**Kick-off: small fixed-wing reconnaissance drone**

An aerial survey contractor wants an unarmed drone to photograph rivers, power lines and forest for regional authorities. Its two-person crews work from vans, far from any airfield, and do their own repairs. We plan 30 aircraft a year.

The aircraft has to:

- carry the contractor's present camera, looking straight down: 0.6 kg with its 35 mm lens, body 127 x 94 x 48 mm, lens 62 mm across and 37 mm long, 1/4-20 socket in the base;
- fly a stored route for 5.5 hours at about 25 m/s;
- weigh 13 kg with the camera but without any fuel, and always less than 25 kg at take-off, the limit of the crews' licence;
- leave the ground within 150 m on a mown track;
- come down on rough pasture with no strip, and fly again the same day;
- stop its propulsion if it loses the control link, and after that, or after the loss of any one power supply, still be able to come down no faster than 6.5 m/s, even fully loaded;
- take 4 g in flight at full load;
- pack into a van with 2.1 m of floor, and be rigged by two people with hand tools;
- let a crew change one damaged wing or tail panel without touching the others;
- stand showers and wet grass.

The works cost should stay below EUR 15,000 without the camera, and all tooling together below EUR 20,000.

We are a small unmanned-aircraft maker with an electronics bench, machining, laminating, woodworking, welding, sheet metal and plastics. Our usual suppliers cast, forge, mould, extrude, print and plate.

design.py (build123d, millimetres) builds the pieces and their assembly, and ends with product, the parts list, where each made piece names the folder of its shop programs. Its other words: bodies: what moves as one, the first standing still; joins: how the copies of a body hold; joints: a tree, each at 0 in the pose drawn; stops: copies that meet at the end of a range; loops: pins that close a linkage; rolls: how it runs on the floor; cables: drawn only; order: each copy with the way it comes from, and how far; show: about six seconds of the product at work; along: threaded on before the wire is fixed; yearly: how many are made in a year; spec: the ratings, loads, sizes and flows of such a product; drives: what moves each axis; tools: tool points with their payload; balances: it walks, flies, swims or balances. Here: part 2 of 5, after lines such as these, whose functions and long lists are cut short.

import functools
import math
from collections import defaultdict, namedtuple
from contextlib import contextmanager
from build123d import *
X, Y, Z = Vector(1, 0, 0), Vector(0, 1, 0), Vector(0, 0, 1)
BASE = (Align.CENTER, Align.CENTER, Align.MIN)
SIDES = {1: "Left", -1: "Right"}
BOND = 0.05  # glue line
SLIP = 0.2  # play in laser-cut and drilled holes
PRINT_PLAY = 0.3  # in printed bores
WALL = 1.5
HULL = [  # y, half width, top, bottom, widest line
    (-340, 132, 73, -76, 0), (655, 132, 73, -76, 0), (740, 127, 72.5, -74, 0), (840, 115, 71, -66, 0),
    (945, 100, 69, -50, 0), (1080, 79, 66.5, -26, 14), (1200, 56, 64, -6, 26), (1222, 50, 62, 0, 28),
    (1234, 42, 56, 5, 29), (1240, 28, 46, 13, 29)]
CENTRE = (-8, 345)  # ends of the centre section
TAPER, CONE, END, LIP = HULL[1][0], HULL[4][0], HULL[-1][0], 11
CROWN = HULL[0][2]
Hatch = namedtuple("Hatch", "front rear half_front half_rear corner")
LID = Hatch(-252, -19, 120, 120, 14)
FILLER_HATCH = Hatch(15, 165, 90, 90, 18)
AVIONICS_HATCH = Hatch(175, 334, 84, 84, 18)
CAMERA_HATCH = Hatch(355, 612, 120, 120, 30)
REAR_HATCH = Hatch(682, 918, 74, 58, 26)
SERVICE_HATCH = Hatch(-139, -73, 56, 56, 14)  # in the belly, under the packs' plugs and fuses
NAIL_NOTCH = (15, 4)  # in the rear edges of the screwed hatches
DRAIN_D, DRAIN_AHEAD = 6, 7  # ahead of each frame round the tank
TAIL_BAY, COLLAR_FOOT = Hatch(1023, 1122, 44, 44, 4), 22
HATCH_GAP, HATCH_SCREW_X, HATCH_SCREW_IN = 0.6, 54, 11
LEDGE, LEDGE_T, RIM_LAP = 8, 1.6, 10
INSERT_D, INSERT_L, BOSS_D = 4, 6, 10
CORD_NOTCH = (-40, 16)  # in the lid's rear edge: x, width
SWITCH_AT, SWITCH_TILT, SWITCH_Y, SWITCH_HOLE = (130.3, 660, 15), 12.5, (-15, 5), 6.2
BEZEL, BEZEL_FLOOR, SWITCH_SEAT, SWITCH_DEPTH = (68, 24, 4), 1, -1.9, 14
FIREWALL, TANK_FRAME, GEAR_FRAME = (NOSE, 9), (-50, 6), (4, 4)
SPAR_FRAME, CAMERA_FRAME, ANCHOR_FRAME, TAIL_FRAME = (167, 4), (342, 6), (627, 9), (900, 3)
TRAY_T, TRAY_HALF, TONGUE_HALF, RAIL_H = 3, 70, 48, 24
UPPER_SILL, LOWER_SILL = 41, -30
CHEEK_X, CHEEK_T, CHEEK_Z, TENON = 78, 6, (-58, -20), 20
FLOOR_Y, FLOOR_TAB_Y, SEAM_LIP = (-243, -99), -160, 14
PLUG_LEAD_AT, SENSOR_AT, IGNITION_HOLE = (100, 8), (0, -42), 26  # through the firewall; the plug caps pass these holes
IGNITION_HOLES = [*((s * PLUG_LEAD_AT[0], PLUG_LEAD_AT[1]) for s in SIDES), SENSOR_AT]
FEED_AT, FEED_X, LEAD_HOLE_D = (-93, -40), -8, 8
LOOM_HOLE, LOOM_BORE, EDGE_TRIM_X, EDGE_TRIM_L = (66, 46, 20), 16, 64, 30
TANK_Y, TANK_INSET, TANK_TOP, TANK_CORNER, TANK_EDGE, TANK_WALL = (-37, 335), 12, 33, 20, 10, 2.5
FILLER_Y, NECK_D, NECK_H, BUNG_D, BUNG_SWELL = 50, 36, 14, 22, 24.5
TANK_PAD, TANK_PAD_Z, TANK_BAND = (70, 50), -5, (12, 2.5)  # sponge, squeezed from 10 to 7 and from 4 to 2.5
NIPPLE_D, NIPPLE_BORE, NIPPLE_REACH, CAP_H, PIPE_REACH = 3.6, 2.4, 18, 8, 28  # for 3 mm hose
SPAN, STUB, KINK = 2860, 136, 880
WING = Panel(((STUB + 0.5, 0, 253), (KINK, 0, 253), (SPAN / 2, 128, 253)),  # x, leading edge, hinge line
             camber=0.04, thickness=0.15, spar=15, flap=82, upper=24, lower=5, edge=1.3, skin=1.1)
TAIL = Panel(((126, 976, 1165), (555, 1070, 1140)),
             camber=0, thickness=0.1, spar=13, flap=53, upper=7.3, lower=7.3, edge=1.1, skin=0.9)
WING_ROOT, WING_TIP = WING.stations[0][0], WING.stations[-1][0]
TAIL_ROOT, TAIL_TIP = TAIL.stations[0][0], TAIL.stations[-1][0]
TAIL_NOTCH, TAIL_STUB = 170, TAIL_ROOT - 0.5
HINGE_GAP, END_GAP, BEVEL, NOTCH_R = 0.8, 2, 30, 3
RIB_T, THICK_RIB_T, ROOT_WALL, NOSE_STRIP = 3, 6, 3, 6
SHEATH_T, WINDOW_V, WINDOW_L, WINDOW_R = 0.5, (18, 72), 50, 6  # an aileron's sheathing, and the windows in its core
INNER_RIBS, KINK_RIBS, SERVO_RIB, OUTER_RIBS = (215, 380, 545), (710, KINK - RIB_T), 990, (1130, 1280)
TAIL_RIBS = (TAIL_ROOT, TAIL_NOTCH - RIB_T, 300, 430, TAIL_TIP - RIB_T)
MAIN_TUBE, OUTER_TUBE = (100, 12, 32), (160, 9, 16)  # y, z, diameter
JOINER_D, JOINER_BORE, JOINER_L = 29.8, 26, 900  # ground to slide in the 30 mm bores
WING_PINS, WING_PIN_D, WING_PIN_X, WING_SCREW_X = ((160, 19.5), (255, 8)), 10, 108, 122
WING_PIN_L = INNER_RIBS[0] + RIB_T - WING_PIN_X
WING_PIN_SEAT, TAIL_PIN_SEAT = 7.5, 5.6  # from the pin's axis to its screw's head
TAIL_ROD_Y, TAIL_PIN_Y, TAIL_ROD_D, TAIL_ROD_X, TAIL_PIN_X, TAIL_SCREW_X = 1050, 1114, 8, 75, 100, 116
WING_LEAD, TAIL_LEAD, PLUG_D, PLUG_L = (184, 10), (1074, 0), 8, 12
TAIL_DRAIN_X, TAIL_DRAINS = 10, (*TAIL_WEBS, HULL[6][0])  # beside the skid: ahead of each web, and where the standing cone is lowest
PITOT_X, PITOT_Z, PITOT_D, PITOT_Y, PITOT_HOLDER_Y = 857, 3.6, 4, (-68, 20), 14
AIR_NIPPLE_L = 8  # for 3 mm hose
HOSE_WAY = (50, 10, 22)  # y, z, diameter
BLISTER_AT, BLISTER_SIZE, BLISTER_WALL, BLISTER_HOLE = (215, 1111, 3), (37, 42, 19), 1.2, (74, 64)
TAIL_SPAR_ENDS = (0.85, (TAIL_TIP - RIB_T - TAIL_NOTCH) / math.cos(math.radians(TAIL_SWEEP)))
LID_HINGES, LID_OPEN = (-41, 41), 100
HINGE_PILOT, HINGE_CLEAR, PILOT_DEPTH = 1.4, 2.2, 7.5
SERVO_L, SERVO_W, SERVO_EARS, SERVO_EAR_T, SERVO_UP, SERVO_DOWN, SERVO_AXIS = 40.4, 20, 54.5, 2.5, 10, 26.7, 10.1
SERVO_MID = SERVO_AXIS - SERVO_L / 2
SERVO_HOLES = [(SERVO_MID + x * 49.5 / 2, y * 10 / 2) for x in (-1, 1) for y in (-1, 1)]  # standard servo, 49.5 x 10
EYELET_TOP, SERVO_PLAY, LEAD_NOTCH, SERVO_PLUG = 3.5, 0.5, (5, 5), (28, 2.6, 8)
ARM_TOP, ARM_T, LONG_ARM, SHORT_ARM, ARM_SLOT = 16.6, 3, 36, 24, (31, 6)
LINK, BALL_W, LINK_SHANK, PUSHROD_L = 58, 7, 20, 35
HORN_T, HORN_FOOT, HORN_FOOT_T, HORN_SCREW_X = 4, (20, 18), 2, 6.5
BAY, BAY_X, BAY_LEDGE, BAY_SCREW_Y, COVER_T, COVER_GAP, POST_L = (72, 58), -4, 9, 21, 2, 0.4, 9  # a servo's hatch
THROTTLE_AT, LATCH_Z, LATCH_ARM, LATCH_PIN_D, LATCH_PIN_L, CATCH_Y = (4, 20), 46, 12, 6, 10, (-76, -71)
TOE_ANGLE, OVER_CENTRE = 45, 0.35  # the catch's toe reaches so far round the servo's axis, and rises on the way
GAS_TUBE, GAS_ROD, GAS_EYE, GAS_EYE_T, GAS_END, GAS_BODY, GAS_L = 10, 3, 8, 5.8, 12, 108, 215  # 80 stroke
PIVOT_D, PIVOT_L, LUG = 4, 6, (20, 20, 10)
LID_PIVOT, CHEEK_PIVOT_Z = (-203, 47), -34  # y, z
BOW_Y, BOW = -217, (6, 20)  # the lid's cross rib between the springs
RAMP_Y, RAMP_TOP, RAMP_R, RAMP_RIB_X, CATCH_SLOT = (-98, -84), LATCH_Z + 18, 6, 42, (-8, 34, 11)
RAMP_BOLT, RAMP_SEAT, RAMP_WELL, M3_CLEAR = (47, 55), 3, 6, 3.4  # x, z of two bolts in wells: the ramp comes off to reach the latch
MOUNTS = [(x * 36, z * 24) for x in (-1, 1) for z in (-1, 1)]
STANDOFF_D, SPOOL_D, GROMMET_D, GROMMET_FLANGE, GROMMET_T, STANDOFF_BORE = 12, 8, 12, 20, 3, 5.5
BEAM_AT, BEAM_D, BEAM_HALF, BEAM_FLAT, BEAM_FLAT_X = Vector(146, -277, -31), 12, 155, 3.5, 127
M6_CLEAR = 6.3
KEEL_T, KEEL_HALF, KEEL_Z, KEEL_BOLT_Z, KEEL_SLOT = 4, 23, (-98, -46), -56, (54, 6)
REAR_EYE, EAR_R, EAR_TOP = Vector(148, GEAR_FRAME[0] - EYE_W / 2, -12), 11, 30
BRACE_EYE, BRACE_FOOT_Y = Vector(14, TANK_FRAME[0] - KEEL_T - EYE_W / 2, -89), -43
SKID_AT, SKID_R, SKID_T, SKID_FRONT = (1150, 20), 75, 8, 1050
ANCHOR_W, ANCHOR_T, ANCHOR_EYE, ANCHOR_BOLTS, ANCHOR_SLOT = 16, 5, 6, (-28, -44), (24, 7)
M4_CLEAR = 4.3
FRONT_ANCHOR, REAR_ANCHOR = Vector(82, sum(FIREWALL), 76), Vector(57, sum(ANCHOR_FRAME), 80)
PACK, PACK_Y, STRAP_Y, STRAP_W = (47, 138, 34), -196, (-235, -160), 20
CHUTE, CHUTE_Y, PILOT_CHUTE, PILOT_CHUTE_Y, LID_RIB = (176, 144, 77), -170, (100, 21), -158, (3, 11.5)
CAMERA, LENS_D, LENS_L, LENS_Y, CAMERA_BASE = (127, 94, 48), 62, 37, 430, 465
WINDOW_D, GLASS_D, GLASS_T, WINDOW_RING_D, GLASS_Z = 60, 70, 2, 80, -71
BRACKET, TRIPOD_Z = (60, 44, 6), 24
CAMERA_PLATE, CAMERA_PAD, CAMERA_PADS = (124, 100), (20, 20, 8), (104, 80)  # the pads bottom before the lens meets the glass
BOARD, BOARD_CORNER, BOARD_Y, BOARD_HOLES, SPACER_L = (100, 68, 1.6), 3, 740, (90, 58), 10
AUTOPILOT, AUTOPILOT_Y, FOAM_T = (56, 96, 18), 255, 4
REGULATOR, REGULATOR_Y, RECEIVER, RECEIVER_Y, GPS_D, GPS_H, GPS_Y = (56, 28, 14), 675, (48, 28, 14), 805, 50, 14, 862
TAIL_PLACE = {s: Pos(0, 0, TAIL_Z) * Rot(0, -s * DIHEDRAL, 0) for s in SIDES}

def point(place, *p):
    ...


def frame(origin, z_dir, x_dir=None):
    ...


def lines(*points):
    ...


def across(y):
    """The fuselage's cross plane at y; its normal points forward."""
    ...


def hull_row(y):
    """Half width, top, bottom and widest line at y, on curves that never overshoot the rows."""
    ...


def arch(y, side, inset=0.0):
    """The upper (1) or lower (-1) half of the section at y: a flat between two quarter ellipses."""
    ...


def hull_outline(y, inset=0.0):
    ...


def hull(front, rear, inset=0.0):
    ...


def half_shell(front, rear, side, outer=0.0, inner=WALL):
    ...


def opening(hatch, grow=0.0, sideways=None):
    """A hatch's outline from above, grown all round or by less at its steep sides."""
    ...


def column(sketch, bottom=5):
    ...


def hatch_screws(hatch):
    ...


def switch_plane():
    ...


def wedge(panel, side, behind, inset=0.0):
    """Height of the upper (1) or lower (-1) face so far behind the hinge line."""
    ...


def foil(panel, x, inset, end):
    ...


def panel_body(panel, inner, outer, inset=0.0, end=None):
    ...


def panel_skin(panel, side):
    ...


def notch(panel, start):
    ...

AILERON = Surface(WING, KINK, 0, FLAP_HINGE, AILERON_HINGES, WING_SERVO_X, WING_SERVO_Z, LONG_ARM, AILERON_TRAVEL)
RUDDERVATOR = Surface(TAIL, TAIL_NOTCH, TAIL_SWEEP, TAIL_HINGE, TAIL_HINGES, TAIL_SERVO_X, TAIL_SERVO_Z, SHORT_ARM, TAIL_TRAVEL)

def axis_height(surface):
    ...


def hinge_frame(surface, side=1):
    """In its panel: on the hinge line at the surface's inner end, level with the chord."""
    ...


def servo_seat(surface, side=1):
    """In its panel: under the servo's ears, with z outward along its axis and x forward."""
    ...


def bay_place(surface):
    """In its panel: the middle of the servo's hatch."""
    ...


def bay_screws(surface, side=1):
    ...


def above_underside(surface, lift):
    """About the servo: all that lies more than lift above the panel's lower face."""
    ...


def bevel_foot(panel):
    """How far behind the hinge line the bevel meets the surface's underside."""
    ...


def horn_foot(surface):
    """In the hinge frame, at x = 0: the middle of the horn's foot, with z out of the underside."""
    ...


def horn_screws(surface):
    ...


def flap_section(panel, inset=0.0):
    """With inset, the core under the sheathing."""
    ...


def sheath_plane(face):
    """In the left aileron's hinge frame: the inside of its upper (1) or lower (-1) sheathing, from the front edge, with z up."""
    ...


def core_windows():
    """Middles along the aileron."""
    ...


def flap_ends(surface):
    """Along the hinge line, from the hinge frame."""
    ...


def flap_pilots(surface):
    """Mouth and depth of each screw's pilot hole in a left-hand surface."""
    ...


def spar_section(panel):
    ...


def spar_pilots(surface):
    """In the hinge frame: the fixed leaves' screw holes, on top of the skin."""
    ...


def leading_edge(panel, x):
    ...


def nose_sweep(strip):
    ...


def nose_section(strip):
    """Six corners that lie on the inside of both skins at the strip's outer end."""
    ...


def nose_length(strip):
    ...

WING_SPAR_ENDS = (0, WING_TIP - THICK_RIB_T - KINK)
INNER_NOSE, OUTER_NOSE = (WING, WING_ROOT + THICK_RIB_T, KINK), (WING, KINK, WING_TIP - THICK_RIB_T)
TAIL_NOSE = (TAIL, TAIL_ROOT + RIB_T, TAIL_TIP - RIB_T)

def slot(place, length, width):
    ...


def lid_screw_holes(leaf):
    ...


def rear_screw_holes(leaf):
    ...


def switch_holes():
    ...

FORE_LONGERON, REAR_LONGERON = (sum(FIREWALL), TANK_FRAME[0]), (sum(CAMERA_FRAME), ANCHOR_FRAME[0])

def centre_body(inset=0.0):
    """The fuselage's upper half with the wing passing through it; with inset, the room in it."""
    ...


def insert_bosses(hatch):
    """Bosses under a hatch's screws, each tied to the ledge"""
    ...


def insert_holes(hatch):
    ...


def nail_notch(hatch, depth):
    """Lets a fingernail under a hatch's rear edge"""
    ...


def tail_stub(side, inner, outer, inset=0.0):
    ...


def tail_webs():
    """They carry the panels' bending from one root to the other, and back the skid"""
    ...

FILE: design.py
def make_tail_cone():
    with BuildPart() as room:
        add(hull(CONE + 4, END - WALL, WALL))
        add([tail_stub(s, 36, TAIL_STUB - ROOT_WALL, WALL) for s in SIDES])
        for s in SIDES:  # sockets for the rod, the pin and the plug
            for y, start, width in ((TAIL_ROD_Y, TAIL_ROD_X, 13), (TAIL_PIN_Y, TAIL_PIN_X, 13), (TAIL_LEAD[0], TAIL_STUB - PLUG_L, 12)):
                with Locations(TAIL_PLACE[s] * Pos(s * (start + TAIL_STUB) / 2, y, 0)):
                    Box(TAIL_STUB - start, width, 24, mode=Mode.SUBTRACT)
        add(tail_webs(), mode=Mode.SUBTRACT)
    with BuildPart() as cone:
        add(hull(CONE, END))
        add([tail_stub(s, 40, TAIL_STUB) for s in SIDES])
        add(hull(CONE - LIP, CONE + 2, WALL + BOND))  # lip under the boom belly and the boom deck
        add(room.part, mode=Mode.SUBTRACT)
        add(hull(CONE - LIP - 1, CONE + 6, 2 * WALL + 0.3), mode=Mode.SUBTRACT)
        add(column(opening(TAIL_BAY), 45), mode=Mode.SUBTRACT)
        bores = ((TAIL_ROD_Y, TAIL_ROD_D + PRINT_PLAY, TAIL_ROD_X), (TAIL_PIN_Y, TAIL_ROD_D + PRINT_PLAY, TAIL_PIN_X),
                 (TAIL_LEAD[0], PLUG_D + PRINT_PLAY, TAIL_STUB - PLUG_L))
        for s in SIDES:
            for y, d, start in bores:
                with Locations(TAIL_PLACE[s] * frame((s * TAIL_STUB, y, 0), -s * X)):
                    Cylinder(d / 2, TAIL_STUB - start + 1, align=BASE, mode=Mode.SUBTRACT)
                    Cone(d / 2 + 0.6, d / 2, 0.6, align=BASE, mode=Mode.SUBTRACT)
            with Locations(TAIL_PLACE[s] * Pos(s * TAIL_SCREW_X, TAIL_PIN_Y, TAIL_PIN_SEAT)):
                Cylinder(3, 8, align=BASE, mode=Mode.SUBTRACT)
                Cylinder(1.7, 2 * TAIL_PIN_SEAT, mode=Mode.SUBTRACT)
        with Locations(*[(s * TAIL_DRAIN_X, y - DRAIN_AHEAD, hull_row(y - DRAIN_AHEAD)[2]) for y in TAIL_DRAINS for s in SIDES]):
            Cylinder(DRAIN_D / 2, 6 * WALL, mode=Mode.SUBTRACT)
    return cone.part


def make_tail_bay_collar():
    """The bay's walls, which stiffen the opening between the tail roots."""
    with BuildPart() as collar:
        with BuildSketch(Plane.XY.offset(COLLAR_FOOT)):
            add(opening(TAIL_BAY, -BOND))
            add(opening(TAIL_BAY, -BOND - WALL), mode=Mode.SUBTRACT)
        extrude(amount=CROWN)
        add(hull(CONE, END), mode=Mode.INTERSECT)
    return collar.part


def make_tail_skid():
    heel = Vector(*SKID_AT) + Vector(0, -SKID_R).rotate(Axis.Z, -14)
    with BuildPart() as skid:
        with BuildSketch(Plane.YZ):
            with Locations(SKID_AT):
                Circle(SKID_R)
            Polygon(heel, SKID_AT, (SKID_FRONT, 0), (SKID_FRONT, hull_row(SKID_FRONT)[2] - 2), align=None)
            split(bisect_by=Plane.XZ.offset(-10), keep=Keep.TOP)
        extrude(amount=SKID_T / 2, both=True)
        add(hull(CONE, END, -BOND), mode=Mode.SUBTRACT)
    return skid.part


def hatch_panel(hatch):
    """A hatch's own share of the skin."""
    if hatch == SERVICE_HATCH:
        return half_shell(hatch.front - 5, hatch.rear + 5, -1) & column(opening(hatch, -HATCH_GAP), -100)
    if CENTRE[0] < hatch.front < CENTRE[1]:
        skin = centre_body() - centre_body(WALL)
    else:
        skin = half_shell(hatch.front - 5, hatch.rear + 5, 1)
    return skin & column(opening(hatch, -HATCH_GAP))


def screw_pads(holes, width, depth):
    """Pads that hinge screws bite into, depth below the skin's outside"""
    with BuildPart() as pads:
        for hole in holes:
            with BuildSketch(Plane(hole).offset(-depth)):
                Circle(width / 2)
            extrude(amount=depth - PILOT_DEPTH - 1.5)
    return pads.part


def screwed_hatch(hatch, notched=True):
    with BuildPart() as cover:
        add(hatch_panel(hatch))
        if notched:
            add(nail_notch(hatch, NAIL_NOTCH[1]), mode=Mode.SUBTRACT)
        with Locations(*hatch_screws(hatch)):
            Cylinder(1.7, 8, mode=Mode.SUBTRACT)
    return cover.part


def make_filler_hatch():
    return screwed_hatch(FILLER_HATCH)


def make_avionics_hatch():
    return screwed_hatch(AVIONICS_HATCH)


def make_camera_hatch():
    return screwed_hatch(CAMERA_HATCH)


def make_service_hatch():
    return screwed_hatch(SERVICE_HATCH, notched=False)


def make_rear_hatch():
    with BuildPart() as cover:
        add(screwed_hatch(REAR_HATCH, notched=False))
        add(screw_pads(rear_screw_holes(1), 6.5, 1))
        with Locations(*rear_screw_holes(1)):
            Cylinder(HINGE_PILOT / 2 + 0.1, 2 * PILOT_DEPTH, mode=Mode.SUBTRACT)
    return cover.part


def make_lid_catch():
    """The latch pin stands over the servo's axis and rides on the toe's arc; the lid's push draws it against the catch's neck."""
    top, neck, flange = CROWN - WALL - BOND, -LATCH_PIN_D / 2 - 0.3, RAMP_TOP + 1
    radius = LATCH_ARM - LATCH_PIN_D / 2 - BOND - OVER_CENTRE * math.sin(math.radians(TOE_ANGLE))
    toe = [Vector(OVER_CENTRE, LATCH_Z) + (Y * radius).rotate(Axis.Z, -a) for a in (math.degrees(math.asin((neck - OVER_CENTRE) / radius)), 0, TOE_ANGLE)]
    with BuildPart() as catch:
        with BuildSketch(across(CATCH_Y[1])):
            with BuildLine():
                ThreePointArc(*toe)
                Polyline(toe[2], (toe[2].X, LATCH_Z + 2), (neck - 9, LATCH_Z + 2), (neck - 9, flange), (-28, flange), (-28, top),
                         (20, top), (20, flange), (neck, flange), toe[0])
            make_face()
        extrude(amount=CATCH_Y[1] - CATCH_Y[0])
    return catch.part


def ramp_bolts(ahead=0):
    """On the tank frame's front face, or so far ahead of it."""
    return [frame((s * RAMP_BOLT[0], TANK_FRAME[0] - ahead, RAMP_BOLT[1]), -Y) for s in SIDES]


def make_parachute_ramp():
    """A smooth wall and hood over the latch, up which the canopy leaves"""
    def profile(inset):
        with BuildSketch(Plane.YZ) as side_view:
            knee = (RAMP_Y[1] + inset, RAMP_TOP - inset)
            Polygon((RAMP_Y[0] + inset, CHEEK_Z[1]), (TANK_FRAME[0], CHEEK_Z[1]), (TANK_FRAME[0], RAMP_TOP - inset), knee, align=None)
            fillet(side_view.vertices().sort_by_distance(knee)[0], RAMP_R - inset)
        return side_view.sketch

    depth = TANK_FRAME[0] - RAMP_Y[0]
    with BuildPart() as bosses:
        with Locations(*ramp_bolts()):
            Cylinder(BOSS_D / 2, depth, align=BASE)
        extrude(profile(WALL / 2), amount=STUB, both=True, mode=Mode.INTERSECT)
    with BuildPart() as ramp:
        extrude(profile(0), amount=CHEEK_X + CHEEK_T, both=True)
        extrude(profile(WALL), amount=STUB, both=True, mode=Mode.SUBTRACT)
        add(bosses.part)
        with Locations(*ramp_bolts()):
            Cylinder(M3_CLEAR / 2, depth, mode=Mode.SUBTRACT)
        with Locations(*ramp_bolts(RAMP_SEAT)):
            Cylinder(RAMP_WELL / 2, depth, align=BASE, mode=Mode.SUBTRACT)
        for s in SIDES:
            with BuildSketch(Plane.YZ.offset(s * RAMP_RIB_X)):
                Polygon((RAMP_Y[0] + 1, CHEEK_Z[1]), (RAMP_Y[0] + 6, CHEEK_Z[1]), (TANK_FRAME[0], LATCH_Z - 10), (TANK_FRAME[0], RAMP_TOP - 1),
                        (RAMP_Y[1] + RAMP_R, RAMP_TOP - 1), (RAMP_Y[1], RAMP_TOP - RAMP_R), align=None)
            extrude(amount=WALL / 2, both=True)
            with Locations((s * (CHEEK_X + CHEEK_T / 2), RAMP_Y[0] + 1 + TENON / 2, CHEEK_Z[1])):  # a foot on each cheek
                Box(CHEEK_T, TENON, WALL, align=BASE)
        with BuildSketch(Plane.XY.offset(RAMP_TOP)):
            with Locations((CATCH_SLOT[0], sum(CATCH_Y) / 2 + 1)):
                RectangleRounded(*CATCH_SLOT[1:], 2)
        extrude(amount=-2 * WALL, mode=Mode.SUBTRACT)
    return ramp.part


def make_spring_lug():
    with BuildPart() as lug:  # z = 0 is the face that the spring's eye lies on
        with BuildSketch(Plane.XY.offset(-LUG[2])):
            RectangleRounded(*LUG[:2], 1.5)
        extrude(amount=LUG[2] - GAS_TUBE / 4)
        with Locations((0, 0, -LUG[2])):
            Cylinder(BOSS_D / 2, LUG[2], align=BASE)
            Cylinder(INSERT_D / 2, LUG[2], align=BASE, mode=Mode.SUBTRACT)
    return lug.part


def make_parachute_lid():
    shallow, lug_top = RAMP_TOP + 1, LID_PIVOT[1] + LUG[1] / 2 + BOND
    with BuildPart() as bow:  # between the gas springs, with a pad for each one's lug
        with Locations((0, BOW_Y, CROWN - BOW[1])):
            Box(2 * (CHEEK_X + CHEEK_T + LUG[2]), BOW[0], BOW[1], align=BASE)
        with Locations(*[(s * (CHEEK_X + CHEEK_T + (LUG[2] - LID_RIB[0]) / 2), LID_PIVOT[0], lug_top) for s in SIDES]):
            Box(LUG[2] + LID_RIB[0], LUG[0] + 2, BOW[1], align=BASE)
        with Locations(*[(s * (CHEEK_X + CHEEK_T - (LID_RIB[0] + BOND) / 2), LID_PIVOT[0], lug_top - 14) for s in SIDES]):  # a wall behind each lug
            Box(LID_RIB[0] - BOND, LUG[0] + 2, BOW[1] + 14, align=BASE)
        add(hull(LID.front, LID.rear, WALL / 2), mode=Mode.INTERSECT)
    with BuildPart() as lid:
        add([hatch_panel(LID), bow.part])
        with Locations((0, CATCH_Y[0] - BOND - LID_RIB[0] / 2, shallow)):  # cross rib for the catch
            Box(2 * LID_HINGES[1] + LID_RIB[0], LID_RIB[0], CROWN - 1 - shallow, align=BASE)
        for x in LID_HINGES:  # ribs that the pilot chute's spring bears on
            with BuildSketch(Plane.YZ.offset(x)):
                Polygon((LID.front + 5, CROWN - 1), (LID.front + 15, CROWN - LID_RIB[1]), (RAMP_Y[0], CROWN - LID_RIB[1]), (RAMP_Y[1] - 4, shallow),
                        (CATCH_Y[0] - 1, shallow), (CATCH_Y[0] - 1, CROWN - 1), align=None)
            extrude(amount=LID_RIB[0] / 2, both=True)
        add(screw_pads(lid_screw_holes(1), 7, 1))
        with Locations(*lid_screw_holes(1)):
            Cylinder(HINGE_PILOT / 2 + 0.1, 2 * PILOT_DEPTH, mode=Mode.SUBTRACT)
        with BuildSketch():
            with Locations((CORD_NOTCH[0], LID.rear - 5)):
                RectangleRounded(CORD_NOTCH[1], 20, 4)
        extrude(amount=100, mode=Mode.SUBTRACT)
    return lid.part


def rim_band(hatch, front, rear, ledge, side=1):
    """A band inside the deck (1) or belly (-1) round a hatch, from front to rear; ledge is the outline of its opening"""
    outside, bottom = Hatch(front + RIM_LAP, rear - RIM_LAP, *hatch[2:]), {1: 25, -1: -125}[side]
    band = half_shell(front - 5, rear + 5, side, WALL + BOND, WALL + BOND + LEDGE_T)
    return (band & column(opening(outside, RIM_LAP, RIM_LAP / 2), bottom)) - column(opening(ledge, -LEDGE), bottom - 20)


def make_service_rim():
    with BuildPart() as rim:
        add(rim_band(SERVICE_HATCH, SERVICE_HATCH.front - RIM_LAP, SERVICE_HATCH.rear + RIM_LAP, SERVICE_HATCH, -1))
        add(insert_bosses(SERVICE_HATCH))
        add(insert_holes(SERVICE_HATCH), mode=Mode.SUBTRACT)
    return rim.part


def make_lid_rim():
    with BuildPart() as rim:  # its rear bar splices the fore deck to the centre section
        add(rim_band(LID, LID.front - 16, CENTRE[0] + RIM_LAP, LID._replace(front=LID.front - LEDGE - 0.5)))
        add(half_shell(CENTRE[0] - RIM_LAP, CENTRE[0] + RIM_LAP, 1, WALL + BOND, WALL + BOND + LEDGE_T))
        add(screw_pads(lid_screw_holes(-1), 7, WALL + 0.5))
        with Locations(*lid_screw_holes(-1)):
            Cylinder(HINGE_PILOT / 2 + 0.1, 2 * PILOT_DEPTH, mode=Mode.SUBTRACT)
    return rim.part


def make_camera_rim():
    with BuildPart() as rim:
        add(rim_band(CAMERA_HATCH, sum(CAMERA_FRAME) + 0.5, CAMERA_HATCH.rear + RIM_LAP, CAMERA_HATCH))
        add(insert_bosses(CAMERA_HATCH))
        add([*insert_holes(CAMERA_HATCH), nail_notch(CAMERA_HATCH, LEDGE)], mode=Mode.SUBTRACT)
    return rim.part


def make_rear_rim():
    with BuildPart() as rim:
        add(rim_band(REAR_HATCH, REAR_HATCH.front - RIM_LAP, CONE - LIP - 1, REAR_HATCH._replace(rear=REAR_HATCH.rear + LEDGE - 1.5)))
        add(insert_bosses(REAR_HATCH))
        add(insert_holes(REAR_HATCH), mode=Mode.SUBTRACT)
        add(screw_pads(rear_screw_holes(-1), 6.5, WALL + 0.5))
        with Locations(*rear_screw_holes(-1)):
            Cylinder(HINGE_PILOT / 2 + 0.1, 2 * PILOT_DEPTH, mode=Mode.SUBTRACT)
    return rim.part


def make_switch_bezel():
    length, width, height = BEZEL
    with BuildPart() as bezel:
        with BuildSketch(switch_plane().offset(height)):
            RectangleRounded(length, width, 3)
        extrude(amount=-2 * height)
        with BuildSketch(switch_plane().offset(BEZEL_FLOOR)):
            RectangleRounded(length - 8, width - 8, 2)
        extrude(amount=height, mode=Mode.SUBTRACT)
        add(hull(SWITCH_AT[1] - length, SWITCH_AT[1] + length, -SLIP), mode=Mode.SUBTRACT)
        with Locations(*switch_holes()):
            Cylinder(SWITCH_HOLE / 2, 8, mode=Mode.SUBTRACT)
    return bezel.part


def make_window_ring():
    with BuildPart() as ring:
        with Locations((0, LENS_Y, HULL[0][3])):
            Cylinder(WINDOW_RING_D / 2, GLASS_Z + GLASS_T - HULL[0][3], align=BASE)
            Cylinder(WINDOW_D / 2, 20, mode=Mode.SUBTRACT)
        with Locations((0, LENS_Y, GLASS_Z)):
            Cylinder(GLASS_D / 2 + 1, 5, align=BASE, mode=Mode.SUBTRACT)
        add(hull(LENS_Y - 50, LENS_Y + 50, WALL + BOND), mode=Mode.INTERSECT)
    return ring.part


# ======================================================================== frames and trays


def frame_blank(station, top=None):
    """The inside of the skin at a frame's rear face, cut off at top."""
    with BuildSketch() as blank:
        add(Face(hull_outline(sum(station), WALL + BOND)))
        if top:
            split(bisect_by=Plane.XZ.offset(-top), keep=Keep.TOP)
    return blank.sketch


def servo_cutout(hub, lead):
    """Window and bolt holes of a standard servo with its axis at hub and its lead toward the angle lead."""
    with BuildSketch() as cutout:
        with Locations(Pos(*hub) * Rot(0, 0, lead)):
            with Locations((SERVO_MID, 0)):
                Rectangle(SERVO_L + SERVO_PLAY, SERVO_W + SERVO_PLAY)
            with Locations((SERVO_AXIS, 0)):
                Rectangle(*LEAD_NOTCH)
            with Locations(*SERVO_HOLES):
                Circle((3 + SLIP) / 2)  # for M3 bolts
    return cutout.sketch


def cheek_mortises():
    with BuildSketch() as mortises:
        with Locations(*[(s * (CHEEK_X + CHEEK_T / 2), sum(CHEEK_Z) / 2) for s in SIDES]):
            Rectangle(CHEEK_T + 2 * SLIP, TENON + SLIP)
    return mortises.sketch


def anchor_bolts(anchor):
    return [(s * anchor.X, anchor.Z + z) for s in SIDES for z in ANCHOR_BOLTS]


def make_firewall():
    with BuildPart() as wall:
        with BuildSketch(across(FIREWALL[0])):
            add(frame_blank(FIREWALL))
            with Locations(*MOUNTS):
                Circle(GROMMET_D / 2, mode=Mode.SUBTRACT)
            with Locations(*anchor_bolts(FRONT_ANCHOR)):
                Circle(M4_CLEAR / 2, mode=Mode.SUBTRACT)
            with Locations(*IGNITION_HOLES):
                Circle(IGNITION_HOLE / 2, mode=Mode.SUBTRACT)
            with Locations(FEED_AT):
                Circle(LEAD_HOLE_D / 2, mode=Mode.SUBTRACT)
            add(servo_cutout((THROTTLE_AT[0] + LINK, THROTTLE_AT[1]), 90), mode=Mode.SUBTRACT)
            add(cheek_mortises(), mode=Mode.SUBTRACT)
        extrude(amount=-FIREWALL[1])
    return wall.part


def make_tank_frame():
    with BuildPart() as bulkhead:
        with BuildSketch(across(TANK_FRAME[0])):
            add(Face(hull_outline(TANK_FRAME[0], 6)))  # stands clear of the lid and its rim
            split(bisect_by=Plane.XZ.offset(-RAMP_TOP), keep=Keep.TOP)
            add(frame_blank(TANK_FRAME, 12))
            with Locations(*[(s * LOOM_HOLE[0], LOOM_HOLE[1]) for s in SIDES]):
                Circle(LOOM_HOLE[2] / 2, mode=Mode.SUBTRACT)
            with Locations(*[(s * BRACE_EYE.X, KEEL_BOLT_Z) for s in SIDES]):
                Circle(M4_CLEAR / 2, mode=Mode.SUBTRACT)
            with Locations(*[(s * RAMP_BOLT[0], RAMP_BOLT[1]) for s in SIDES]):
                Circle(M3_CLEAR / 2, mode=Mode.SUBTRACT)
            add(servo_cutout((0, LATCH_Z), 0), mode=Mode.SUBTRACT)
            add(cheek_mortises(), mode=Mode.SUBTRACT)
        extrude(amount=-TANK_FRAME[1])
    return bulkhead.part


def tank_outline(grow=0.0):
    bottom = arch(0, -1, TANK_INSET - grow)
    left, right, top = bottom[0] @ 0, bottom[-1] @ 1, Y * (TANK_TOP + grow)
    with BuildSketch() as outline:
        add(Face(Wire(bottom + lines(right, right + top, left + top, left))))
        fillet(outline.vertices().group_by(Axis.Y)[-1], TANK_CORNER + grow)
    return outline.sketch


def make_gear_frame():
    half = hull_row(0)[0]
    with BuildPart() as ring:
        with BuildSketch(across(GEAR_FRAME[0])):
            add(frame_blank(GEAR_FRAME, UPPER_SILL))
            for s in SIDES:  # ears for the rear struts, over the belly's rim
                ear = [(half - 9, SLIP), (half + 2, SLIP), (REAR_EYE.X - 9, REAR_EYE.Z - 2), (REAR_EYE.X + 10, REAR_EYE.Z + 3), (half + 2, EAR_TOP), (half - 14, EAR_TOP)]
                Polygon(*[(s * x, z) for x, z in ear][::s], align=None)
                with Locations((s * REAR_EYE.X, REAR_EYE.Z)):
                    Circle(EAR_R)
                    Circle(M6_CLEAR / 2, mode=Mode.SUBTRACT)
            add(tank_outline(TANK_BAND[1]), mode=Mode.SUBTRACT)
        extrude(amount=-GEAR_FRAME[1])
    return ring.part


def make_spar_frame():
    with BuildPart() as ring:
        with BuildSketch(across(SPAR_FRAME[0])):
            add(frame_blank(SPAR_FRAME, UPPER_SILL))
            add(tank_outline(TANK_BAND[1]), mode=Mode.SUBTRACT)
        extrude(amount=-SPAR_FRAME[1])
    return ring.part


def windowed_frame(station, windows, top=None, bolts=()):
    """A frame with windows (x, width, sill, lintel)."""
    with BuildPart() as former:
        with BuildSketch(across(station[0])):
            add(frame_blank(station, top))
            for x, width, sill, lintel in windows:
                with Locations((x, (sill + lintel) / 2)):
                    RectangleRounded(width, lintel - sill, 4, mode=Mode.SUBTRACT)
            for bolt in bolts:
                with Locations(bolt):
                    Circle(M4_CLEAR / 2, mode=Mode.SUBTRACT)
        extrude(amount=-station[1])
    return former.part


def make_camera_frame():
    """Shuts the tank's bay off from the camera and the boards."""
    width = 2 * TONGUE_HALF + 10
    return windowed_frame(CAMERA_FRAME, [(0, width + 40, UPPER_SILL, 60), (0, width, LOWER_SILL, LOWER_SILL + 9)])


def make_anchor_frame():
    windows = [(0, 2 * TRAY_HALF + 10, LOWER_SILL, 28), (0, 76, 38, 60), (0, 106, -60, LOWER_SILL - 10), (101, 26, -24, 24), (-101, 26, -24, 24)]
    return windowed_frame(ANCHOR_FRAME, windows, bolts=anchor_bolts(REAR_ANCHOR))


def make_tail_frame():
    return windowed_frame(TAIL_FRAME, [(0, 2 * TRAY_HALF + 10, LOWER_SILL, 28)], top=UPPER_SILL)


def make_cheek():
    front, rear, middle = sum(FIREWALL), TANK_FRAME[0], sum(CHEEK_Z) / 2
    with BuildPart() as cheek:
        with BuildSketch(Plane.YZ):
            with Locations(((front + rear) / 2, middle)):
                Rectangle(rear - front, CHEEK_Z[1] - CHEEK_Z[0])
            with Locations(((FIREWALL[0] + sum(TANK_FRAME)) / 2, middle)):
                Rectangle(sum(TANK_FRAME) - FIREWALL[0], TENON)
            with Locations((FLOOR_TAB_Y, CHEEK_Z[1])):
                Rectangle(TENON, 2 * TRAY_T)
            with Locations((BEAM_AT.Y, BEAM_AT.Z)):
                Circle((BEAM_D + SLIP) / 2, mode=Mode.SUBTRACT)
            with Locations((-222, middle), (-146, middle)):
                SlotOverall(60, 18, mode=Mode.SUBTRACT)
        extrude(amount=CHEEK_T)
    return cheek.part


def make_battery_tray():
    front, rear = sum(FIREWALL), PACK_Y + PACK[1] / 2
    with BuildPart() as tray:
        with BuildSketch():
            with Locations((0, (front + rear) / 2)):
                Rectangle(2 * (CHEEK_X + CHEEK_T), rear - front)
            with Locations(*[(s * (PACK[0] + 2.5), y) for s in SIDES for y in STRAP_Y]):
                Rectangle(4, STRAP_W + 2, mode=Mode.SUBTRACT)
            with Locations((0, front + 24)):
                SlotOverall(120, 26, mode=Mode.SUBTRACT)
        extrude(amount=TRAY_T)
    return tray.part


def make_parachute_floor():
    with BuildPart() as floor:
        with BuildSketch():
            with Locations((0, sum(FLOOR_Y) / 2)):
                RectangleRounded(2 * (CHEEK_X + CHEEK_T), FLOOR_Y[1] - FLOOR_Y[0], 6)
                with GridLocations(48, 44, 3, 3):
                    Circle(15, mode=Mode.SUBTRACT)
            with Locations(*[(s * (CHEEK_X + CHEEK_T), FLOOR_TAB_Y) for s in SIDES]):
                Rectangle(2 * CHEEK_T + 1, TENON + 1, mode=Mode.SUBTRACT)
        extrude(amount=TRAY_T)
    return floor.part


def make_avionics_tray():
    front, rear = SPAR_FRAME[0], sum(CAMERA_FRAME)
    with BuildPart() as tray:
        with BuildSketch():
            with Locations((0, (front + rear) / 2)):
                RectangleRounded(2 * TONGUE_HALF, rear - front, 2)
                with GridLocations(1, 134, 1, 2):
                    SlotOverall(70, 20, mode=Mode.SUBTRACT)
        extrude(amount=TRAY_T)
    return tray.part


def make_equipment_tray():
    shoulder, rear = sum(CAMERA_FRAME), sum(TAIL_FRAME)
    with BuildPart() as tray:
        with BuildSketch():
            with Locations((0, (shoulder + rear) / 2)):
                Rectangle(2 * TRAY_HALF, rear - shoulder)
            with Locations((0, shoulder)):
                Rectangle(2 * TONGUE_HALF, 2 * CAMERA_FRAME[1])
            with Locations((0, LENS_Y)):
                Circle(LENS_D / 2 + 6, mode=Mode.SUBTRACT)
            with Locations((0, CAMERA_BASE + 2 * BRACKET[2] + 75)):
                RectangleRounded(100, 120, 20, mode=Mode.SUBTRACT)
            with Locations(*[(s * 44, RECEIVER_Y + 30) for s in SIDES]):
                SlotOverall(90, 22, rotation=90, mode=Mode.SUBTRACT)
            with Locations((0, BOARD_Y)), GridLocations(*BOARD_HOLES, 2, 2):
                Circle(1.7, mode=Mode.SUBTRACT)
        extrude(amount=TRAY_T)
    return tray.part


def make_tray_rail():
    front, rear = REAR_LONGERON
    with BuildPart() as rail:  # on edge under the camera
        with BuildSketch(Plane.YZ):
            with Locations(((front + rear) / 2, LOWER_SILL - RAIL_H / 2)):
                Rectangle(rear - front, RAIL_H)
        extrude(amount=TRAY_T)
    return rail.part


def make_camera_pad():
    with BuildPart() as pad:
        with BuildSketch():
            RectangleRounded(*CAMERA_PAD[:2], 4)
        extrude(amount=CAMERA_PAD[2])
    return pad.part


def make_camera_plate():
    with BuildPart() as plate:
        with BuildSketch():
            with Locations((0, LENS_Y)):
                RectangleRounded(*CAMERA_PLATE, 4)
                Circle(LENS_D / 2 + 1, mode=Mode.SUBTRACT)
            with Locations(*[(s * 20, CAMERA_BASE + BRACKET[2] / 2) for s in SIDES]):
                Rectangle(TENON + SLIP, BRACKET[2] + SLIP, mode=Mode.SUBTRACT)
        extrude(amount=TRAY_T)
    return plate.part


def make_camera_bracket():
    width, height, thickness = BRACKET
    with BuildPart() as bracket:
        with BuildSketch(Plane.XZ):
            Trapezoid(width + 10, height, 72, align=(Align.CENTER, Align.MIN))
            with Locations(*[(s * 20, -TRAY_T / 2) for s in SIDES]):
                Rectangle(TENON, TRAY_T)
            with Locations((0, TRIPOD_Z)):
                Circle(3.3, mode=Mode.SUBTRACT)  # 1/4-20 tripod screw
        extrude(amount=-thickness)
    return bracket.part


def make_keel_lug():
    with BuildPart() as lug:
        with BuildSketch(Plane.XZ):
            with Locations((0, sum(KEEL_Z) / 2)):
                RectangleRounded(2 * KEEL_HALF, KEEL_Z[1] - KEEL_Z[0], 6)
            with Locations(*[(s * BRACE_EYE.X, BRACE_EYE.Z) for s in SIDES]):
                Circle(M6_CLEAR / 2, mode=Mode.SUBTRACT)
            with Locations(*[(s * BRACE_EYE.X, KEEL_BOLT_Z) for s in SIDES]):
                Circle(M4_CLEAR / 2, mode=Mode.SUBTRACT)
        extrude(amount=KEEL_T)
    return lug.part


def make_bridle_anchor():
    with BuildPart() as anchor:
        with BuildSketch(Plane.XZ):
            SlotCenterPoint((0, ANCHOR_BOLTS[-1] / 2), (0, 0), ANCHOR_W)
            Circle(ANCHOR_EYE / 2, mode=Mode.SUBTRACT)
            with Locations(*[(0, z) for z in ANCHOR_BOLTS]):
                Circle(M4_CLEAR / 2, mode=Mode.SUBTRACT)
        extrude(amount=-ANCHOR_T)
    return anchor.part


def make_anchor_backing():
    with BuildPart() as backing:
        with BuildSketch(Plane.XZ):
            SlotCenterPoint((0, sum(ANCHOR_BOLTS) / 2), (0, ANCHOR_BOLTS[0]), ANCHOR_W)
            with Locations(*[(0, z) for z in ANCHOR_BOLTS]):
                Circle(M4_CLEAR / 2, mode=Mode.SUBTRACT)
        extrude(amount=ANCHOR_T)
    return backing.part


def tank_body(inset=0.0):
    with BuildPart() as tank:
        with BuildSketch(across(TANK_Y[0] + inset)):
            add(tank_outline(-inset))
        extrude(amount=TANK_Y[0] - TANK_Y[1] + 2 * inset)
        ends = tank.faces().filter_by(Axis.Y)
        fillet(ends.edges(), TANK_EDGE - inset)
        with Locations((0, FILLER_Y, 0)):
            Cylinder(NECK_D / 2 - inset, TANK_TOP + NECK_H - inset, align=BASE)
        fillet(tank.edges().group_by(Axis.Z)[-1], 6 - inset)
        fillet(tank.edges().filter_by(GeomType.CIRCLE).sort_by_distance((0, FILLER_Y, TANK_TOP - inset))[0], 3 + inset)
    return tank.part


def make_fuel_tank():
    with BuildPart() as tank:
        add(tank_body())
        add(tank_body(TANK_WALL), mode=Mode.SUBTRACT)
        with Locations((0, FILLER_Y, TANK_TOP + NECK_H)):
            Cylinder(BUNG_D / 2, 12, mode=Mode.SUBTRACT)
    return tank.part


def make_autopilot_pad():
    with BuildPart() as pad:
        with BuildSketch():
            RectangleRounded(*AUTOPILOT[:2], 4)
        extrude(amount=FOAM_T)
    return pad.part


def make_servo_board():
    with BuildPart() as board:
        with BuildSketch():
            RectangleRounded(*BOARD[:2], BOARD_CORNER)
            with GridLocations(*BOARD_HOLES, 2, 2):
                Circle(1.6, mode=Mode.SUBTRACT)
        extrude(amount=BOARD[2])
    return board.part


# ======================================================================== wing and tail


def bay_outline(surface, grow=0.0, ledge=0.0):
    with BuildSketch() as outline:
        with Locations(bay_place(surface)):
            RectangleRounded(BAY[0] + 2 * (grow - ledge), BAY[1] + 2 * grow, 5 + grow - ledge / 3)
    return outline.sketch


def skin_openings(surface, face):
    """In a left-hand skin, by name"""
    if face < 0:
        return {"opening for the servo hatch": bay_outline(surface)}
    return {"opening under the blister": slot(Pos(*BLISTER_AT[:2]) * Rot(0, 0, 90), *BLISTER_HOLE)} if surface == RUDDERVATOR else {}


def skin_cuts(surface, face):
    return [notch(surface.panel, surface.start), *(column(cut, -50) for cut in skin_openings(surface, face).values())]


def wing_skin(face, side):
    with BuildPart() as skin:
        add(panel_skin(WING, face))
        add(skin_cuts(AILERON, face), mode=Mode.SUBTRACT)
        if face > 0:
            with Locations(*[hinge_frame(AILERON) * hole for hole in spar_pilots(AILERON)]):
                Cylinder(HINGE_CLEAR / 2, 5, mode=Mode.SUBTRACT)
        if face > 0 and side > 0:
            with Locations(frame((PITOT_X, 0, PITOT_Z), Y)):
                Cylinder((PITOT_D + SLIP) / 2, 16, mode=Mode.SUBTRACT)
        if side < 0:
            mirror(about=Plane.YZ, mode=Mode.REPLACE)
    return skin.part


def make_left_upper_wing_skin():
    return wing_skin(1, 1)


def make_left_lower_wing_skin():
    return wing_skin(-1, 1)


def make_right_upper_wing_skin():
    return wing_skin(1, -1)


def make_right_lower_wing_skin():
    return wing_skin(-1, -1)


def rib(panel, x, thickness, end, holes=()):
    """The rib that stands at x, from the nose strip up to end behind the hinge line, with holes (y, z, diameter)"""
    with BuildPart() as plate:
        with BuildSketch(Plane.YZ):
            add(Face(foil(panel, x + thickness, panel.skin + BOND, end)))
            if panel.stations[0][0] < x and x + thickness < panel.stations[-1][0]:
                split(bisect_by=Plane.YZ.offset(leading_edge(panel, x + thickness) + panel.skin + BOND + NOSE_STRIP))
            for y, z, d in holes:
                with Locations((y, z)):
                    Circle(d / 2, mode=Mode.SUBTRACT)
        extrude(amount=thickness)
    return plate.part


def bonded(tube):
    return (*tube[:2], tube[2] + SLIP)


PIN_HOLES = [bonded((y, z, WING_PIN_D)) for y, z in WING_PINS]
LEAD_HOLE = bonded((*WING_LEAD, PLUG_D))
LIGHTENING = [HOSE_WAY, (216, 11, 18)]


def make_root_rib():
    return rib(WING, WING_ROOT, THICK_RIB_T, WING.flap - 10, [bonded(MAIN_TUBE), LEAD_HOLE, bonded((*HOSE_WAY[:2], PLUG_D)), *PIN_HOLES])


def make_inner_rib():
    return rib(WING, INNER_RIBS[0], RIB_T, WING.flap - 10, [bonded(MAIN_TUBE), LEAD_HOLE, *PIN_HOLES, *LIGHTENING, (135, 12, 22)])


def make_kink_rib():
    return rib(WING, KINK_RIBS[0], RIB_T, WING.flap - 10, [bonded(MAIN_TUBE), bonded(OUTER_TUBE), LEAD_HOLE, *LIGHTENING])


def make_servo_rib():
    return rib(WING, SERVO_RIB, RIB_T, -WING.spar, [bonded(OUTER_TUBE), (75, 11, 22), (115, 12, 26), (205, 10, 20)])


def make_middle_rib():
    return rib(WING, OUTER_RIBS[0], RIB_T, -WING.spar, [bonded(OUTER_TUBE), (115, 10, 22), (205, 10, 20)])


def make_outer_rib():
    return rib(WING, OUTER_RIBS[1], RIB_T, -WING.spar, [bonded(OUTER_TUBE), (130, 8, 16), (205, 10, 20)])


def make_tip_rib():
    return rib(WING, WING_TIP - THICK_RIB_T, THICK_RIB_T, -HINGE_GAP)

def hinge_spar(panel, ends, pilots, side=1):
    with BuildPart() as spar:
        with BuildSketch(Plane.YZ.offset(ends[0])):
            Polygon(*spar_section(panel), align=None)
        extrude(amount=ends[1] - ends[0], dir=X)
        for pilot in pilots:
            with Locations(pilot):
                Cylinder(HINGE_PILOT / 2, 2 * PILOT_DEPTH, mode=Mode.SUBTRACT)
        if side < 0:
            mirror(about=Plane.YZ, mode=Mode.REPLACE)
    return spar.part


def make_left_hinge_spar():
    return hinge_spar(WING, WING_SPAR_ENDS, spar_pilots(AILERON))


def make_right_hinge_spar():
    return hinge_spar(WING, WING_SPAR_ENDS, spar_pilots(AILERON), -1)


def make_tail_spar():
    return hinge_spar(TAIL, TAIL_SPAR_ENDS, spar_pilots(RUDDERVATOR))


def nose_strip(strip, side=1, pitot=False):
    """Both skins are bonded down on it, so that their seam is lapped"""
    streamwise, length = X.rotate(Axis.Z, -nose_sweep(strip)), nose_length(strip)
    with BuildPart() as nose:
        with BuildSketch(Plane.YZ.offset(-10)):
            Polygon(*nose_section(strip), align=None)
        extrude(amount=length + 20, dir=X)
        split(bisect_by=Plane((0, 0, 0), z_dir=streamwise), keep=Keep.TOP)
        split(bisect_by=Plane(X * length, z_dir=streamwise), keep=Keep.BOTTOM)
        if pitot:
            with Locations(frame((PITOT_X - strip[1], 0, PITOT_Z), Y)):
                Cylinder((PITOT_D + SLIP) / 2, 20, mode=Mode.SUBTRACT)
        if side < 0:
            mirror(about=Plane.YZ, mode=Mode.REPLACE)
    return nose.part


def make_left_inner_nose_strip():
    return nose_strip(INNER_NOSE, pitot=True)


def make_right_inner_nose_strip():
    return nose_strip(INNER_NOSE, -1)


def make_left_outer_nose_strip():
    return nose_strip(OUTER_NOSE)


def make_right_outer_nose_strip():
    return nose_strip(OUTER_NOSE, -1)


def make_tail_nose_strip():
    return nose_strip(TAIL_NOSE)


def control_surface(surface, side):
    inner, outer = flap_ends(surface)
    streamwise, sheathed = X.rotate(Axis.Z, surface.sweep), surface == AILERON
    with BuildPart() as flap:
        with BuildSketch(Plane.YZ.offset(inner - 10)):
            Polygon(*flap_section(surface.panel, SHEATH_T * sheathed), align=None)
        extrude(amount=outer - inner + 20, dir=X)
        split(bisect_by=Plane(X * inner, z_dir=streamwise), keep=Keep.TOP)
        split(bisect_by=Plane(X * outer, z_dir=streamwise), keep=Keep.BOTTOM)
        if sheathed:
            with BuildSketch(Plane(sheath_plane(-1))):
                with Locations(*[(x, sum(WINDOW_V) / 2 - bevel_foot(WING)) for x in core_windows()]):
                    RectangleRounded(WINDOW_L, WINDOW_V[1] - WINDOW_V[0], WINDOW_R)
            extrude(amount=WING.upper + WING.lower, both=True, mode=Mode.SUBTRACT)
        for mouth, depth in flap_pilots(surface):
            with Locations(mouth):
                Cylinder(HINGE_PILOT / 2, 2 * depth, mode=Mode.SUBTRACT)
        if side < 0:
            mirror(about=Plane.YZ, mode=Mode.REPLACE)
    return flap.part


def sheathing(face):
    """A flat sheet on an aileron's core, turned over for the right wing."""
    inner, outer = flap_ends(AILERON)
    inside = sheath_plane(face).inverse()
    width = point(inside, 0, WING.flap, wedge(WING, face, WING.flap, SHEATH_T)).Y
    screws = [(inside * mouth).position for mouth, _ in flap_pilots(AILERON)]
    with BuildPart() as sheet:
        with BuildSketch():
            with Locations(((inner + outer) / 2, width / 2)):
                Rectangle(outer - inner, width)
            with Locations(*[(p.X, p.Y) for p in screws if abs(p.Z) < 2 * SHEATH_T]):
                Circle(HINGE_CLEAR / 2, mode=Mode.SUBTRACT)
        extrude(amount=face * SHEATH_T)
    return sheet.part


def make_upper_aileron_sheet():
    return sheathing(1)


def make_lower_aileron_sheet():
    return sheathing(-1)


def make_left_aileron():
    return control_surface(AILERON, 1)


def make_right_aileron():
    return control_surface(AILERON, -1)


def make_left_ruddervator():
    return control_surface(RUDDERVATOR, 1)


def make_right_ruddervator():
    return control_surface(RUDDERVATOR, -1)


def control_horn(surface):
    foot, eye = horn_foot(surface), (0, axis_height(surface) - surface.arm)
    toe, heel = (point(foot, 0, s * HORN_FOOT[1] / 2, 1) for s in (1, -1))
    with BuildPart() as horn:
        with BuildSketch(Plane(foot)):
            RectangleRounded(*HORN_FOOT, 2)
        extrude(amount=HORN_FOOT_T)
        with BuildSketch(Plane.YZ):
            Polygon((toe.Y + 0.5, toe.Z), (eye[0] - 2, eye[1] + 3.5), (eye[0] + 2, eye[1] - 3.5), (heel.Y - 0.5, heel.Z), align=None)
            with Locations(eye):
                Circle(4.5)
                Circle(1.6, mode=Mode.SUBTRACT)
        extrude(amount=HORN_T / 2, both=True)
        with Locations(*horn_screws(surface)):
            CounterSinkHole(HINGE_CLEAR / 2, 2, HORN_FOOT_T + 1, 90)
    return horn.part


def make_aileron_horn():
    return control_horn(AILERON)


def make_ruddervator_horn():
    return control_horn(RUDDERVATOR)


def root_pin(d, length, screw_at, thread):
    with BuildPart() as pin:
        Cylinder(d / 2, length, align=BASE)
        chamfer(pin.edges().filter_by(GeomType.CIRCLE), 0.8)
        with Locations(frame((0, 0, screw_at), X)):
            Cylinder(thread / 2, 2 * d, mode=Mode.SUBTRACT)
    return pin.part


def make_wing_pin():
    return root_pin(WING_PIN_D, WING_PIN_L, WING_SCREW_X - WING_PIN_X, 4)


def make_tail_pin():
    return root_pin(TAIL_ROD_D, TAIL_NOTCH - TAIL_PIN_X, TAIL_SCREW_X - TAIL_PIN_X, 3)


def tube(d, wall, length):
    with BuildPart() as length_of_tube:
        with BuildSketch():
            Circle(d / 2)
            Circle(d / 2 - wall, mode=Mode.SUBTRACT)
        extrude(amount=length)
    return length_of_tube.part


def make_pitot_tube():
    return tube(PITOT_D, 0.5, PITOT_Y[1] - PITOT_Y[0])


def make_pitot_holder():
    """A socket for the tube, with a nipple behind it that takes the hose before the wing is closed."""
    reach = KINK_RIBS[1] - PITOT_X
    with BuildPart() as holder:
        with BuildSketch(Plane.XZ):
            with Locations((reach / 2 - 2.5, 0)):
                Rectangle(reach + 5, 10)
        extrude(amount=PITOT_HOLDER_Y - PITOT_Y[1] - 4)
        with Locations(frame((0, PITOT_Y[1] - PITOT_HOLDER_Y, 0), Y)):
            Cylinder(NIPPLE_D / 2 + 0.1, AIR_NIPPLE_L + 4, align=BASE)
            Cylinder(0.9, 40, mode=Mode.SUBTRACT)
        with Locations(frame((0, 0, 0), Y)):
            Cylinder((PITOT_D + PRINT_PLAY) / 2, PITOT_Y[1] - PITOT_HOLDER_Y, align=BASE, mode=Mode.SUBTRACT)
    return holder.part


def make_joiner_stop():
    """Glued into each wing's main tube, it keeps the loose joiner in the middle; its bore lets the air out"""
    return ring(JOINER_BORE - 6, JOINER_D, THICK_RIB_T)


def make_wing_joiner():
    with BuildPart() as joiner:
        add(ring(JOINER_BORE, JOINER_D, JOINER_L))
        chamfer(joiner.edges().filter_by(GeomType.CIRCLE).sort_by(SortBy.RADIUS)[-2:], 1)
    return joiner.part


def tail_skin(face, side):
    with BuildPart() as skin:
        add(panel_skin(TAIL, face))
        add(skin_cuts(RUDDERVATOR, face), mode=Mode.SUBTRACT)
        if face > 0:
            with Locations(*[hinge_frame(RUDDERVATOR) * hole for hole in spar_pilots(RUDDERVATOR)]):
                Cylinder(HINGE_CLEAR / 2, 3, mode=Mode.SUBTRACT)
        if side < 0:
            mirror(about=Plane.YZ, mode=Mode.REPLACE)
    return skin.part


def make_left_upper_tail_skin():
    return tail_skin(1, 1)


def make_left_lower_tail_skin():
    return tail_skin(-1, 1)


def make_right_upper_tail_skin():
    return tail_skin(1, -1)


def make_right_lower_tail_skin():
    return tail_skin(-1, -1)


TAIL_HOLES = [bonded((y, 0, TAIL_ROD_D)) for y in (TAIL_ROD_Y, TAIL_LEAD[0], TAIL_PIN_Y)]


def make_tail_root_rib():
    return rib(TAIL, TAIL_RIBS[0], RIB_T, TAIL.flap - 16, TAIL_HOLES)


def make_tail_pin_rib():
    return rib(TAIL, TAIL_RIBS[1], RIB_T, TAIL.flap - 16, TAIL_HOLES)


def make_tail_rod_rib():
    return rib(TAIL, TAIL_RIBS[2], RIB_T, -TAIL.spar, TAIL_HOLES[:1])


def make_tail_outer_rib():
    return rib(TAIL, TAIL_RIBS[3], RIB_T, -TAIL.spar)


def make_tail_tip_rib():
    return rib(TAIL, TAIL_RIBS[4], RIB_T, -HINGE_GAP)


def blister(side):
    def egg(inset):
        return Solid.make_sphere(1, Plane.XZ).transform_geometry(Matrix(
            [[BLISTER_SIZE[i] - inset if i == j else 0 for j in range(3)] + [BLISTER_AT[i]] for i in range(3)]))

    with BuildPart() as dome:
        add(egg(0))
        add(egg(BLISTER_WALL), mode=Mode.SUBTRACT)
        split(bisect_by=Plane.XY.offset(BLISTER_AT[2] + 1))
        add(panel_body(TAIL, TAIL_ROOT, TAIL_TIP, -BOND), mode=Mode.SUBTRACT)
        if side < 0:
            mirror(about=Plane.YZ, mode=Mode.REPLACE)
    return dome.part


def make_left_blister():
    return blister(1)


def make_right_blister():
    return blister(-1)


def servo_hatch(surface, side):
    """A flush cover under the panel; the servo is screwed to its two posts and comes out with it"""
    ears = Plane(servo_seat(surface))  # its y points down
    with BuildPart() as posts:
        with BuildSketch(ears):
            with Locations((SERVO_MID, 1 - SERVO_W / 2)):
                Rectangle(SERVO_EARS + 1, 2 * SERVO_W, align=(Align.CENTER, Align.MIN))
            with Locations((SERVO_MID, 0)):
                Rectangle(SERVO_L + SERVO_PLAY, SERVO_W + SERVO_PLAY, mode=Mode.SUBTRACT)
        extrude(amount=-POST_L)
        add(above_underside(surface, COVER_T / 2), mode=Mode.INTERSECT)
        with Locations(ears), Locations(*SERVO_HOLES):
            Cylinder(1.15, 16, mode=Mode.SUBTRACT)
    with BuildPart() as cover:
        add(above_underside(surface, 0) & column(bay_outline(surface, -COVER_GAP), -50))
        add(above_underside(surface, COVER_T), mode=Mode.SUBTRACT)
        add(posts.part)
        arm_slot = bay_place(surface) * Pos(ARM_TOP - ARM_T / 2 - BAY_X, SERVO_MID) * Rot(0, 0, 90)
        add(column(slot(arm_slot, *ARM_SLOT), -50), mode=Mode.SUBTRACT)
        with Locations(*bay_screws(surface)):
            CounterSinkHole(HINGE_CLEAR / 2, 2, COVER_T + 1, 90)
        if side < 0:
            mirror(about=Plane.YZ, mode=Mode.REPLACE)
    return cover.part


def servo_rim(surface, side):
    """Bonded inside the lower skin and to the hinge spar; its two ledges take the hatch's screws"""
    with BuildPart() as rim:
        add(above_underside(surface, surface.panel.skin + BOND) & column(bay_outline(surface, BAY_LEDGE), -50))
        add(above_underside(surface, 2 * COVER_T), mode=Mode.SUBTRACT)
        add(column(bay_outline(surface), -50) - above_underside(surface, COVER_T), mode=Mode.SUBTRACT)
        add(column(bay_outline(surface, ledge=BAY_LEDGE), -50), mode=Mode.SUBTRACT)
        split(bisect_by=Plane(hinge_frame(surface) * across(-surface.panel.spar - BOND).location))
        add(screw_pads(bay_screws(surface), 7, COVER_T + 1))
        with Locations(*bay_screws(surface)):
            Cylinder(HINGE_PILOT / 2 + 0.1, 2 * PILOT_DEPTH + 2, mode=Mode.SUBTRACT)
        if side < 0:
            mirror(about=Plane.YZ, mode=Mode.REPLACE)
    return rim.part


def make_left_aileron_servo_hatch():
    return servo_hatch(AILERON, 1)


def make_right_aileron_servo_hatch():
    return servo_hatch(AILERON, -1)


def make_left_ruddervator_servo_hatch():
    return servo_hatch(RUDDERVATOR, 1)


def make_right_ruddervator_servo_hatch():
    return servo_hatch(RUDDERVATOR, -1)


def make_left_aileron_servo_rim():
    return servo_rim(AILERON, 1)


def make_right_aileron_servo_rim():
    return servo_rim(AILERON, -1)


def make_left_ruddervator_servo_rim():
    return servo_rim(RUDDERVATOR, 1)


def make_right_ruddervator_servo_rim():
    return servo_rim(RUDDERVATOR, -1)


# ======================================================================== landing gear


def make_gear_beam():
    with BuildPart() as beam:  # along x, with its flats up
        Cylinder(BEAM_D / 2, 2 * BEAM_HALF, rotation=(0, 90, 0))
        with Locations(*[(s * (BEAM_FLAT_X + 20), 0, BEAM_FLAT) for s in SIDES]):
            Box(40, 2 * BEAM_D, BEAM_D, align=BASE, mode=Mode.SUBTRACT)
        with Locations(*[(s * BEAM_AT.X, 0, 0) for s in SIDES]):
            Cylinder(3, 2 * BEAM_D, mode=Mode.SUBTRACT)  # M6
    return beam.part
